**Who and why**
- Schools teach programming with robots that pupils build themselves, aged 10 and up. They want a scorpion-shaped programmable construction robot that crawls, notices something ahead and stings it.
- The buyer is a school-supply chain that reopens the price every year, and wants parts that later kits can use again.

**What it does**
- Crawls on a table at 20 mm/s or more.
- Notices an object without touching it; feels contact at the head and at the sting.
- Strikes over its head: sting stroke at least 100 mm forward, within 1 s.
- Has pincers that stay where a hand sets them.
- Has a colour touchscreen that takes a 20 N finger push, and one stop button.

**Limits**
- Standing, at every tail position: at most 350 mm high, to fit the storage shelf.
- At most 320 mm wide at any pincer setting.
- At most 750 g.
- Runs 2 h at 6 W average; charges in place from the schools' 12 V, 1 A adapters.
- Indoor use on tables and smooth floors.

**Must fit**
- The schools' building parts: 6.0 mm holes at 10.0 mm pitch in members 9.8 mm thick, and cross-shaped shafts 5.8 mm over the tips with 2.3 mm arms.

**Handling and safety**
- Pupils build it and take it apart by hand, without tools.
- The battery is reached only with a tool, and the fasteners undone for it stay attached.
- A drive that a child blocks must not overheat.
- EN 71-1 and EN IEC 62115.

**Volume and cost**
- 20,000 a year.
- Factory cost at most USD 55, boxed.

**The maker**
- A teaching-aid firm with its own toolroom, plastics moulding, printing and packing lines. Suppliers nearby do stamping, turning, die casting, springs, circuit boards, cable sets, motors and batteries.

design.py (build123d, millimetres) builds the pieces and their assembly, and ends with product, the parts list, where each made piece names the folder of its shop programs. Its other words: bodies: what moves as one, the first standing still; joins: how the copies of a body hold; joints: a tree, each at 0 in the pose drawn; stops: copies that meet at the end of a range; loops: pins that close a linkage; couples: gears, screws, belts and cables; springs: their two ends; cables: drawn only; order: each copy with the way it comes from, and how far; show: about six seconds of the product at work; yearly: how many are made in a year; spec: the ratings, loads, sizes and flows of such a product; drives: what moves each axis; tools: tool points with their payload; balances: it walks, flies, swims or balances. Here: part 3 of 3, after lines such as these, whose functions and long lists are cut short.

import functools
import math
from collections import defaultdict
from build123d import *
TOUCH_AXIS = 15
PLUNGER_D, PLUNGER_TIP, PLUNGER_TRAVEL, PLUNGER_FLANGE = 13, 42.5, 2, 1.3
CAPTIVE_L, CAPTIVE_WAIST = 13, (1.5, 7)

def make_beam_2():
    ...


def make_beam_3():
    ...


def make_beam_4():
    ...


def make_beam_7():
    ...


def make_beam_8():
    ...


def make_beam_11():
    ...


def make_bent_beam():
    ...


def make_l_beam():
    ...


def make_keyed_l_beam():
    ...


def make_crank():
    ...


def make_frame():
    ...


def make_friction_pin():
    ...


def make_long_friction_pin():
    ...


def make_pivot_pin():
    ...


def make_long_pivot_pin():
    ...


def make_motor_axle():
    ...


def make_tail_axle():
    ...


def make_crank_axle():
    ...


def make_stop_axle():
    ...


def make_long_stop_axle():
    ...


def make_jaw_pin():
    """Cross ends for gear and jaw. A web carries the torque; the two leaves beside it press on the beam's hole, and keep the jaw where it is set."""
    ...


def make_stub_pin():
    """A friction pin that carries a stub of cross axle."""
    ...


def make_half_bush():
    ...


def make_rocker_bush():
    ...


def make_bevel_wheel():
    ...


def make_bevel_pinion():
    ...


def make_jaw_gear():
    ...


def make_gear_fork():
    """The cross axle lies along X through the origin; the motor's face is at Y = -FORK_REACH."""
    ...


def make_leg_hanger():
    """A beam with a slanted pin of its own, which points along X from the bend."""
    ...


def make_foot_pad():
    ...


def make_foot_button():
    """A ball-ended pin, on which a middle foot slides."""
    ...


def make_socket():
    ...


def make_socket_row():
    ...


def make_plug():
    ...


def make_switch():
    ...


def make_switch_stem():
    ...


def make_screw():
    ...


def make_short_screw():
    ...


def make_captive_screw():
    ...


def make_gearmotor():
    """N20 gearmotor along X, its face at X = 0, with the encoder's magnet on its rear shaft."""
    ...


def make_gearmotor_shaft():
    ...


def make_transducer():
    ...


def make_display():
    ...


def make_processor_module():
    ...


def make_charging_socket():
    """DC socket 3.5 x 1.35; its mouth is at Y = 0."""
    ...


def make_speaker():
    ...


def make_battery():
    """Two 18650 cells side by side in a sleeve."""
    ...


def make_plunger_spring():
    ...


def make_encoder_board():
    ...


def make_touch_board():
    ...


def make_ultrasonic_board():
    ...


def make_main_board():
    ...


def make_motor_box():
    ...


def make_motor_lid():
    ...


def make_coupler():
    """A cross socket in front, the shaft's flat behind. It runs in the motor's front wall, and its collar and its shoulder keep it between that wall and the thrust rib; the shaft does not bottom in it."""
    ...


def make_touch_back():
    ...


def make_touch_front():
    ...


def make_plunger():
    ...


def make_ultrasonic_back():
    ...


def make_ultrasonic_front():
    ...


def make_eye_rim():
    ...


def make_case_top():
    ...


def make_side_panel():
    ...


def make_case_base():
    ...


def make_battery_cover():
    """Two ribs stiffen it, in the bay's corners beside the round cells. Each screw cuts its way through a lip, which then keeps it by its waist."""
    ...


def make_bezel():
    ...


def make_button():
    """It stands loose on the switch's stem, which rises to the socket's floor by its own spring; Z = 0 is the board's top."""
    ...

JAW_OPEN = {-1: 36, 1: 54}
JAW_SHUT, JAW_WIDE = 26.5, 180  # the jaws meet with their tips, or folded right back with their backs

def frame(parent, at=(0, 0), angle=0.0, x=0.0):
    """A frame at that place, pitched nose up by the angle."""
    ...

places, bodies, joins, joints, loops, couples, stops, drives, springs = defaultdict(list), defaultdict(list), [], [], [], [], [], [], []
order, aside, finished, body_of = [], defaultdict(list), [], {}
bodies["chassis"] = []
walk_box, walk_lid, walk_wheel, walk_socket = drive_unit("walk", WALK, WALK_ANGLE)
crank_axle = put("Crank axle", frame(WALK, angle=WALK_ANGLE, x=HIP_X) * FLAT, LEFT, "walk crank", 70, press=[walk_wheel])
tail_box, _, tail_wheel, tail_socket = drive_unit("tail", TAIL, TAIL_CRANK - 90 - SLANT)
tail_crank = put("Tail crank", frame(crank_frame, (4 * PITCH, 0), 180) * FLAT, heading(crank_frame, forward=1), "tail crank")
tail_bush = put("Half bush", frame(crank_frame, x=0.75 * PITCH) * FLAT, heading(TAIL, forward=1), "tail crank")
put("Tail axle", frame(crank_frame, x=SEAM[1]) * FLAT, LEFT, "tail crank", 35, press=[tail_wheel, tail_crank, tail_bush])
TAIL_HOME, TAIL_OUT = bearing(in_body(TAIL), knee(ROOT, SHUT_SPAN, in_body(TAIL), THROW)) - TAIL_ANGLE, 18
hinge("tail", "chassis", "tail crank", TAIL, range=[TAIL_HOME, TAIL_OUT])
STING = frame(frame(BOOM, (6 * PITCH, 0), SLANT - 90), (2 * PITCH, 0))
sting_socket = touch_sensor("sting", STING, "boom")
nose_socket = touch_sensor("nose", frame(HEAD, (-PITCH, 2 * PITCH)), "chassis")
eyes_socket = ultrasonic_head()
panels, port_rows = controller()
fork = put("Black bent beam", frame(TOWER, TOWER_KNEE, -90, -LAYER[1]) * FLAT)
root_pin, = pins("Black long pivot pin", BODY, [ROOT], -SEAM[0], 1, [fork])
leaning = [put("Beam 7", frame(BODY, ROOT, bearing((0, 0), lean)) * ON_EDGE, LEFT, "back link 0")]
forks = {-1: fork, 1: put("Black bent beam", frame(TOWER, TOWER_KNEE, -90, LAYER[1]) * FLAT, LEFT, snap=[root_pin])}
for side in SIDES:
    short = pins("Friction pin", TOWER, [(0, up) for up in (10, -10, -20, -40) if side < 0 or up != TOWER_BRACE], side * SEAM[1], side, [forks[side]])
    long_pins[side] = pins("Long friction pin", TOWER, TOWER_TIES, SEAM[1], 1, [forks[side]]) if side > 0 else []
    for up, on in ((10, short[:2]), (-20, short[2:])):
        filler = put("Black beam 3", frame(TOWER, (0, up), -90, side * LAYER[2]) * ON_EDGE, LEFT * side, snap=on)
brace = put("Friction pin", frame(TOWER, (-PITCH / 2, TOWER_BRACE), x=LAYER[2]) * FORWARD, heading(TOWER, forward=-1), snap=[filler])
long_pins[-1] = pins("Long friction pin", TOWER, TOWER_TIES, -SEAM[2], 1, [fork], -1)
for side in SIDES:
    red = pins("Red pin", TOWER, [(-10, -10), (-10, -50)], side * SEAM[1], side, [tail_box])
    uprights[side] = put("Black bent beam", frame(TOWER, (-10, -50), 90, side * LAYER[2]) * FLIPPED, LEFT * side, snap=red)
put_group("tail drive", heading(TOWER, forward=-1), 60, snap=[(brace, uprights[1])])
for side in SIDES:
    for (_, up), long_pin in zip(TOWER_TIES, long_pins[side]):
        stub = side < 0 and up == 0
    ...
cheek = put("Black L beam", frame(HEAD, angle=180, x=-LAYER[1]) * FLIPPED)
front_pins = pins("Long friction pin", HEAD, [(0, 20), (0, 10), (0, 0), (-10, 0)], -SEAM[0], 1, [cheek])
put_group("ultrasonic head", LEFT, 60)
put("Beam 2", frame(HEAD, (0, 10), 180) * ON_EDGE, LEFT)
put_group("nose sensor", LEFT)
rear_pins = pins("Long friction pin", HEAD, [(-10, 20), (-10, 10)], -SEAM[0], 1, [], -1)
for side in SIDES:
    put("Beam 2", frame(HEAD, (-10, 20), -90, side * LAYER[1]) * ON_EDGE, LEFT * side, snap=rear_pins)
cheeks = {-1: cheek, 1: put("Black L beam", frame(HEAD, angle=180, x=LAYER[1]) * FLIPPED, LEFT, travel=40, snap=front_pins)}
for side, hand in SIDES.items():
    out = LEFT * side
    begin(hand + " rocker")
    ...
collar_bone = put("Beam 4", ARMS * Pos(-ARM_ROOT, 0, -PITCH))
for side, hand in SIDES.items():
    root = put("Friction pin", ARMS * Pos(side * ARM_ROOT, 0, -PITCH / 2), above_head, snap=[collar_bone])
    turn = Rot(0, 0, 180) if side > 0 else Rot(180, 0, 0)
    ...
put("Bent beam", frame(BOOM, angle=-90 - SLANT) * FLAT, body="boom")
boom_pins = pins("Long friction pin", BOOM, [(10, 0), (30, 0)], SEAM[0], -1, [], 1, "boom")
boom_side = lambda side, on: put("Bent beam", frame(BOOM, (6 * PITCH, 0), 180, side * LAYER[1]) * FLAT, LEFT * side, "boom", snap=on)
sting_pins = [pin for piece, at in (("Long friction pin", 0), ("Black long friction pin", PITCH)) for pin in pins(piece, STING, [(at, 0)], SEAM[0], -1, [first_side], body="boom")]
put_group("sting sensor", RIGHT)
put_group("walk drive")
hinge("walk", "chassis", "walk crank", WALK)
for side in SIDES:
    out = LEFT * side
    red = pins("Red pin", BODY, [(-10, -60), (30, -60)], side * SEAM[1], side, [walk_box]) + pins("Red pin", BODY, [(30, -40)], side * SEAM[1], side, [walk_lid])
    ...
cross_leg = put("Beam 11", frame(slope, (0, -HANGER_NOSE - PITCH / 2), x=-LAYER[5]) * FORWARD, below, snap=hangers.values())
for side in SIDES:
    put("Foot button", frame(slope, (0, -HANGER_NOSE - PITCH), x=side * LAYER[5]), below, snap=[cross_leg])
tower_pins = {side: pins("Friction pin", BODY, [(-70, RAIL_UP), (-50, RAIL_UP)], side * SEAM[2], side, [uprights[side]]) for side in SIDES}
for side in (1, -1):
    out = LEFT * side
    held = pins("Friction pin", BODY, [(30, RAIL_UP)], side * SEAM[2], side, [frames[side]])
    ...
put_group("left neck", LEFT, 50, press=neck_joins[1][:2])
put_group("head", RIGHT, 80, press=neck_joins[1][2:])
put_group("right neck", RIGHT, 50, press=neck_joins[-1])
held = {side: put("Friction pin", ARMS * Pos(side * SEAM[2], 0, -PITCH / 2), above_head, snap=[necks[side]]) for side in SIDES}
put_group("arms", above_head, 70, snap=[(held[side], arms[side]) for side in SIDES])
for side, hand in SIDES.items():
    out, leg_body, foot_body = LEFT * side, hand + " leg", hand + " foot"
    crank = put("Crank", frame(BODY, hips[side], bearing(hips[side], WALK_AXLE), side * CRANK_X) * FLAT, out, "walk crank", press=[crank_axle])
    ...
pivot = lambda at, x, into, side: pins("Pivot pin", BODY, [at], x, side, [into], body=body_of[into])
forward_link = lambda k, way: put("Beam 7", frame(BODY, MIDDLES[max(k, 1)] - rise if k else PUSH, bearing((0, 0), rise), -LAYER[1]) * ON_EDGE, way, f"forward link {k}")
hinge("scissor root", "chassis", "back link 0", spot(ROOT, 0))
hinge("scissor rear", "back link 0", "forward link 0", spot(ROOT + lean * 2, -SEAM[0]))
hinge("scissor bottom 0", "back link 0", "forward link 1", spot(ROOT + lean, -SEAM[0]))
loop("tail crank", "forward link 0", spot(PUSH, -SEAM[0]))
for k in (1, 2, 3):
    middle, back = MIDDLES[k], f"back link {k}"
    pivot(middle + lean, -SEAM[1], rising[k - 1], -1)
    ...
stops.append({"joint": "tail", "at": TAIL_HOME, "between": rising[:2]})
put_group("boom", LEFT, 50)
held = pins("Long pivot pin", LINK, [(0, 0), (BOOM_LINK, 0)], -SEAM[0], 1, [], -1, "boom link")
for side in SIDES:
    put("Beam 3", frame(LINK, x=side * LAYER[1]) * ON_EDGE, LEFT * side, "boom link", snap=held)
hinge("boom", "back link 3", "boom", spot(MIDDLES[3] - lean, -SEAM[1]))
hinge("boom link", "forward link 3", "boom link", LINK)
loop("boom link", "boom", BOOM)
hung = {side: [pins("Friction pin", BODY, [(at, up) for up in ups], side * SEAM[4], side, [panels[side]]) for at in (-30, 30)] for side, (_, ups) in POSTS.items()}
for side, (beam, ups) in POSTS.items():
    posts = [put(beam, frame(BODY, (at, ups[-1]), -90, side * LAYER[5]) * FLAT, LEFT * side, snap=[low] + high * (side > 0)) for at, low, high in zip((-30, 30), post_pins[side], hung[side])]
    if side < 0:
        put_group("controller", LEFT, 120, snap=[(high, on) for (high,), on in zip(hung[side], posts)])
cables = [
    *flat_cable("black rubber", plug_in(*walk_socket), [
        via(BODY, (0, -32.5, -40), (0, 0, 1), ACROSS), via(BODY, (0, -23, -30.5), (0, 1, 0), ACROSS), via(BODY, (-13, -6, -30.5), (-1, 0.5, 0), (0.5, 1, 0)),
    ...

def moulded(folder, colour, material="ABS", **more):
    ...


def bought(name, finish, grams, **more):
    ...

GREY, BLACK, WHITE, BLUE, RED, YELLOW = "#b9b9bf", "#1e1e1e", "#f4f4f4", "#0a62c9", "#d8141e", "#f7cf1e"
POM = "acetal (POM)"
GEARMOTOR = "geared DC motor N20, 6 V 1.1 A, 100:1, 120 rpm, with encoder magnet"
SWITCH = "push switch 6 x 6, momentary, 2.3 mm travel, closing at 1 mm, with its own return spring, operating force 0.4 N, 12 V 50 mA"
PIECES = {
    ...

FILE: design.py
    "Tail axle": moulded("tail_axle", BLACK, POM),
    "Crank axle": {"folder": "crank_axle", "material": "stainless steel 304", "finish": "stainless steel"},  # a blocked leg bends it beyond what acetal carries
    "Stop axle": moulded("stop_axle", GREY, POM),
    "Long stop axle": moulded("long_stop_axle", GREY, POM),
    "Half bush": moulded("half_bush", YELLOW, POM),
    "Rocker bush": moulded("rocker_bush", YELLOW, POM),
    "Gear fork": moulded("gear_fork", BLACK, POM),
    "Bevel wheel": moulded("bevel_wheel", YELLOW, POM),
    "Bevel pinion": moulded("bevel_pinion", YELLOW, "PA6"),
    "Jaw gear": moulded("jaw_gear", "#cfcfd4", POM),
    "Foot pad": moulded("foot_pad", RED, "TPE"),
    "Foot button": moulded("foot_button", RED, POM),  # the middle feet slide, the front pads grip
    "Motor box": moulded("motor_box", GREY),
    "Motor lid": moulded("motor_lid", WHITE),
    "Coupler": moulded("coupler", RED, "PA6-GF30"),  # it bears the edge of the shaft's flat at stall
    "Touch back": moulded("touch_back", "#e0e0e4"),
    "Touch front": moulded("touch_front", WHITE),
    "Plunger": moulded("plunger", RED),
    "Ultrasonic back": moulded("ultrasonic_back", GREY),
    "Ultrasonic front": moulded("ultrasonic_front", WHITE),
    "Eye rim": moulded("eye_rim", "#b5101e"),
    "Case top": moulded("case_top", WHITE),
    "Case base": moulded("case_base", WHITE),
    "Side panel": moulded("side_panel", "#c8c8cd"),
    "Battery cover": moulded("battery_cover", WHITE),
    "Bezel": moulded("bezel", BLACK),
    "Button": moulded("button", "#8f8f99", "PC"),  # translucent: it is the lamp's window
    "Plunger spring": {"folder": "plunger_spring", "material": "stainless steel 304", "finish": "stainless steel"},
    "Main board": {"folder": "main_board", "material": "FR4", "finish": "green plastic"},
    "Encoder board": {"folder": "encoder_board", "material": "FR4", "finish": "green plastic"},
    "Touch board": {"folder": "touch_board", "material": "FR4", "finish": "green plastic"},
    "Ultrasonic board": {"folder": "ultrasonic_board", "material": "FR4", "finish": "green plastic"},
    "Gearmotor": bought(GEARMOTOR, "zinc steel", 10.5),
    "Gearmotor shaft": bought(GEARMOTOR, "steel", 0.7),
    "Switch": bought(SWITCH, "black plastic", 0.3),
    "Switch stem": bought(SWITCH, "white plastic", 0.05),
    "Socket": bought("modular socket 6P6C (RJ12), upright, surface mount, 1.5 A", "dark grey plastic", 1.6),
    "Socket row": bought("modular socket 6P6C (RJ12), four in a row, 1.5 A", "#9a9a9a plastic", 6.5),
    "Plug": bought("modular plug 6P6C (RJ12), crimped on its flat cable", "clear", 1.1, material="PC"),
    "Transducer": bought("ultrasonic transducer 40 kHz, 10 x 7", "#30342e paint", 0.8),
    "Display": bought("colour TFT display 1.6 inch with capacitive touch, 3.3 V 0.2 W", "#e8503c plastic", 8),
    "Processor module": bought("processor module 30 x 30 with memory and Wi-Fi, 5 V 1.2 W", "zinc steel", 6),
    "Charging socket": bought("DC socket 3.5 x 1.35 for a 12 V 1 A adapter", "black plastic", 0.8),
    "Speaker": bought("loudspeaker 13 mm, 8 ohm 0.5 W", "black plastic", 1.2),
    "Battery": bought("lithium-ion battery pack 7.4 V 2200 mAh, two 18650 cells, with protection circuit and thermistor", "blue plastic", 96),
    "Screw": {"bought": "TAPPING 2.2x9.5"},
    "Short screw": {"bought": "TAPPING 2.2x6.5"},
    "Captive screw": bought("captive pan-head tapping screw 2.2 x 13, cross recess, waisted under its head", "zinc steel", 0.35,
                            threads=[{"male": True, "d": 2.2, "pitch": -0.8, "from": [0, 0, -CAPTIVE_WAIST[1]], "to": [0, 0, -CAPTIVE_L]}]),
}

if __name__ == "__main__":
    built = functools.cache(lambda make: make())
    copies = lambda name, make: [at * built(make) for at in places[name]]
    assembly = Compound(children=[
        *copies("Beam 2", make_beam_2),  # Beam 2
        *copies("Beam 3", make_beam_3),  # Beam 3
        *copies("Black beam 3", make_beam_3),  # Black beam 3
        *copies("Beam 4", make_beam_4),  # Beam 4
        *copies("Beam 7", make_beam_7),  # Beam 7
        *copies("Beam 8", make_beam_8),  # Beam 8
        *copies("Beam 11", make_beam_11),  # Beam 11
        *copies("White beam 11", make_beam_11),  # White beam 11
        *copies("Bent beam", make_bent_beam),  # Bent beam
        *copies("Black bent beam", make_bent_beam),  # Black bent beam
        *copies("L beam", make_l_beam),  # L beam
        *copies("Tail crank", make_keyed_l_beam),  # Tail crank
        *copies("Black L beam", make_keyed_l_beam),  # Black L beam
        *copies("Leg hanger", make_leg_hanger),  # Leg hanger
        *copies("Crank", make_crank),  # Crank
        *copies("Frame", make_frame),  # Frame
        *copies("Friction pin", make_friction_pin),  # Friction pin
        *copies("Red pin", make_friction_pin),  # Red pin
        *copies("Heel pin", make_pivot_pin),  # Heel pin
        *copies("Long friction pin", make_long_friction_pin),  # Long friction pin
        *copies("Black long friction pin", make_long_friction_pin),  # Black long friction pin
        *copies("Pivot pin", make_pivot_pin),  # Pivot pin
        *copies("Long pivot pin", make_long_pivot_pin),  # Long pivot pin
        *copies("Black long pivot pin", make_long_pivot_pin),  # Black long pivot pin
        *copies("Stub pin", make_stub_pin),  # Stub pin
        *copies("Jaw pin", make_jaw_pin),  # Jaw pin
        *copies("Motor axle", make_motor_axle),  # Motor axle
        *copies("Tail axle", make_tail_axle),  # Tail axle
        *copies("Crank axle", make_crank_axle),  # Crank axle
        *copies("Stop axle", make_stop_axle),  # Stop axle
        *copies("Long stop axle", make_long_stop_axle),  # Long stop axle
        *copies("Half bush", make_half_bush),  # Half bush
        *copies("Rocker bush", make_rocker_bush),  # Rocker bush
        *copies("Gear fork", make_gear_fork),  # Gear fork
        *copies("Bevel wheel", make_bevel_wheel),  # Bevel wheel
        *copies("Bevel pinion", make_bevel_pinion),  # Bevel pinion
        *copies("Jaw gear", make_jaw_gear),  # Jaw gear
        *copies("Foot pad", make_foot_pad),  # Foot pad
        *copies("Foot button", make_foot_button),  # Foot button
        *copies("Motor box", make_motor_box),  # Motor box
        *copies("Motor lid", make_motor_lid),  # Motor lid
        *copies("Coupler", make_coupler),  # Coupler
        *copies("Touch back", make_touch_back),  # Touch back
        *copies("Touch front", make_touch_front),  # Touch front
        *copies("Plunger", make_plunger),  # Plunger
        *copies("Ultrasonic back", make_ultrasonic_back),  # Ultrasonic back
        *copies("Ultrasonic front", make_ultrasonic_front),  # Ultrasonic front
        *copies("Eye rim", make_eye_rim),  # Eye rim
        *copies("Case top", make_case_top),  # Case top
        *copies("Case base", make_case_base),  # Case base
        *copies("Side panel", make_side_panel),  # Side panel
        *copies("Battery cover", make_battery_cover),  # Battery cover
        *copies("Bezel", make_bezel),  # Bezel
        *copies("Button", make_button),  # Button
        *copies("Plunger spring", make_plunger_spring),  # Plunger spring
        *copies("Main board", make_main_board),  # Main board
        *copies("Encoder board", make_encoder_board),  # Encoder board
        *copies("Touch board", make_touch_board),  # Touch board
        *copies("Ultrasonic board", make_ultrasonic_board),  # Ultrasonic board
        *copies("Gearmotor", make_gearmotor),  # Gearmotor
        *copies("Gearmotor shaft", make_gearmotor_shaft),  # Gearmotor shaft
        *copies("Switch", make_switch),  # Switch
        *copies("Switch stem", make_switch_stem),  # Switch stem
        *copies("Socket", make_socket),  # Socket
        *copies("Socket row", make_socket_row),  # Socket row
        *copies("Plug", make_plug),  # Plug
        *copies("Transducer", make_transducer),  # Transducer
        *copies("Display", make_display),  # Display
        *copies("Processor module", make_processor_module),  # Processor module
        *copies("Charging socket", make_charging_socket),  # Charging socket
        *copies("Speaker", make_speaker),  # Speaker
        *copies("Battery", make_battery),  # Battery
        *copies("Screw", make_screw),  # Screw
        *copies("Short screw", make_short_screw),  # Short screw
        *copies("Captive screw", make_captive_screw),  # Captive screw
    ])

product = {
    "name": "Scorpion of a programmable construction kit",
    "yearly": 20000,
    "pieces": PIECES,
    "bodies": dict(bodies),
    "joins": joins,
    "joints": joints,
    "loops": loops,
    "couples": couples,
    "stops": stops,
    "springs": springs,
    "drives": drives,
    "tools": [{"on": "Plunger-1", "at": frame(STING, (PLUNGER_TIP, TOUCH_AXIS)).position, "payload_kg": 0}],
    "cables": cables,
    "order": finished + order,
    "balances": True,
    "show": [{"move": {"walk": -720}, "seconds": 2.4, "steady": True}, {"move": {"tail": TAIL_HOME}, "seconds": 0.8},
             {"move": {"right outer jaw": 30, "left outer jaw": 12}, "seconds": 0.6}, {"move": {"tail": TAIL_OUT}, "seconds": 0.5},
             {"move": {"sting plunger": PLUNGER_TRAVEL}, "seconds": 0.2}, {"move": {"sting plunger": 0, "tail": 0}, "seconds": 0.6},
             {"move": {"right outer jaw": JAW_SHUT - JAW_OPEN[-1], "left outer jaw": JAW_SHUT - JAW_OPEN[1]}, "seconds": 0.7}],
    "spec": {"grams": 693, "volts": 7.4, "watts": 6, "run_hours": 2, "loads": [{"joint": drive["joint"], "newton_metres": drive["peak"]} for drive in drives]},
}
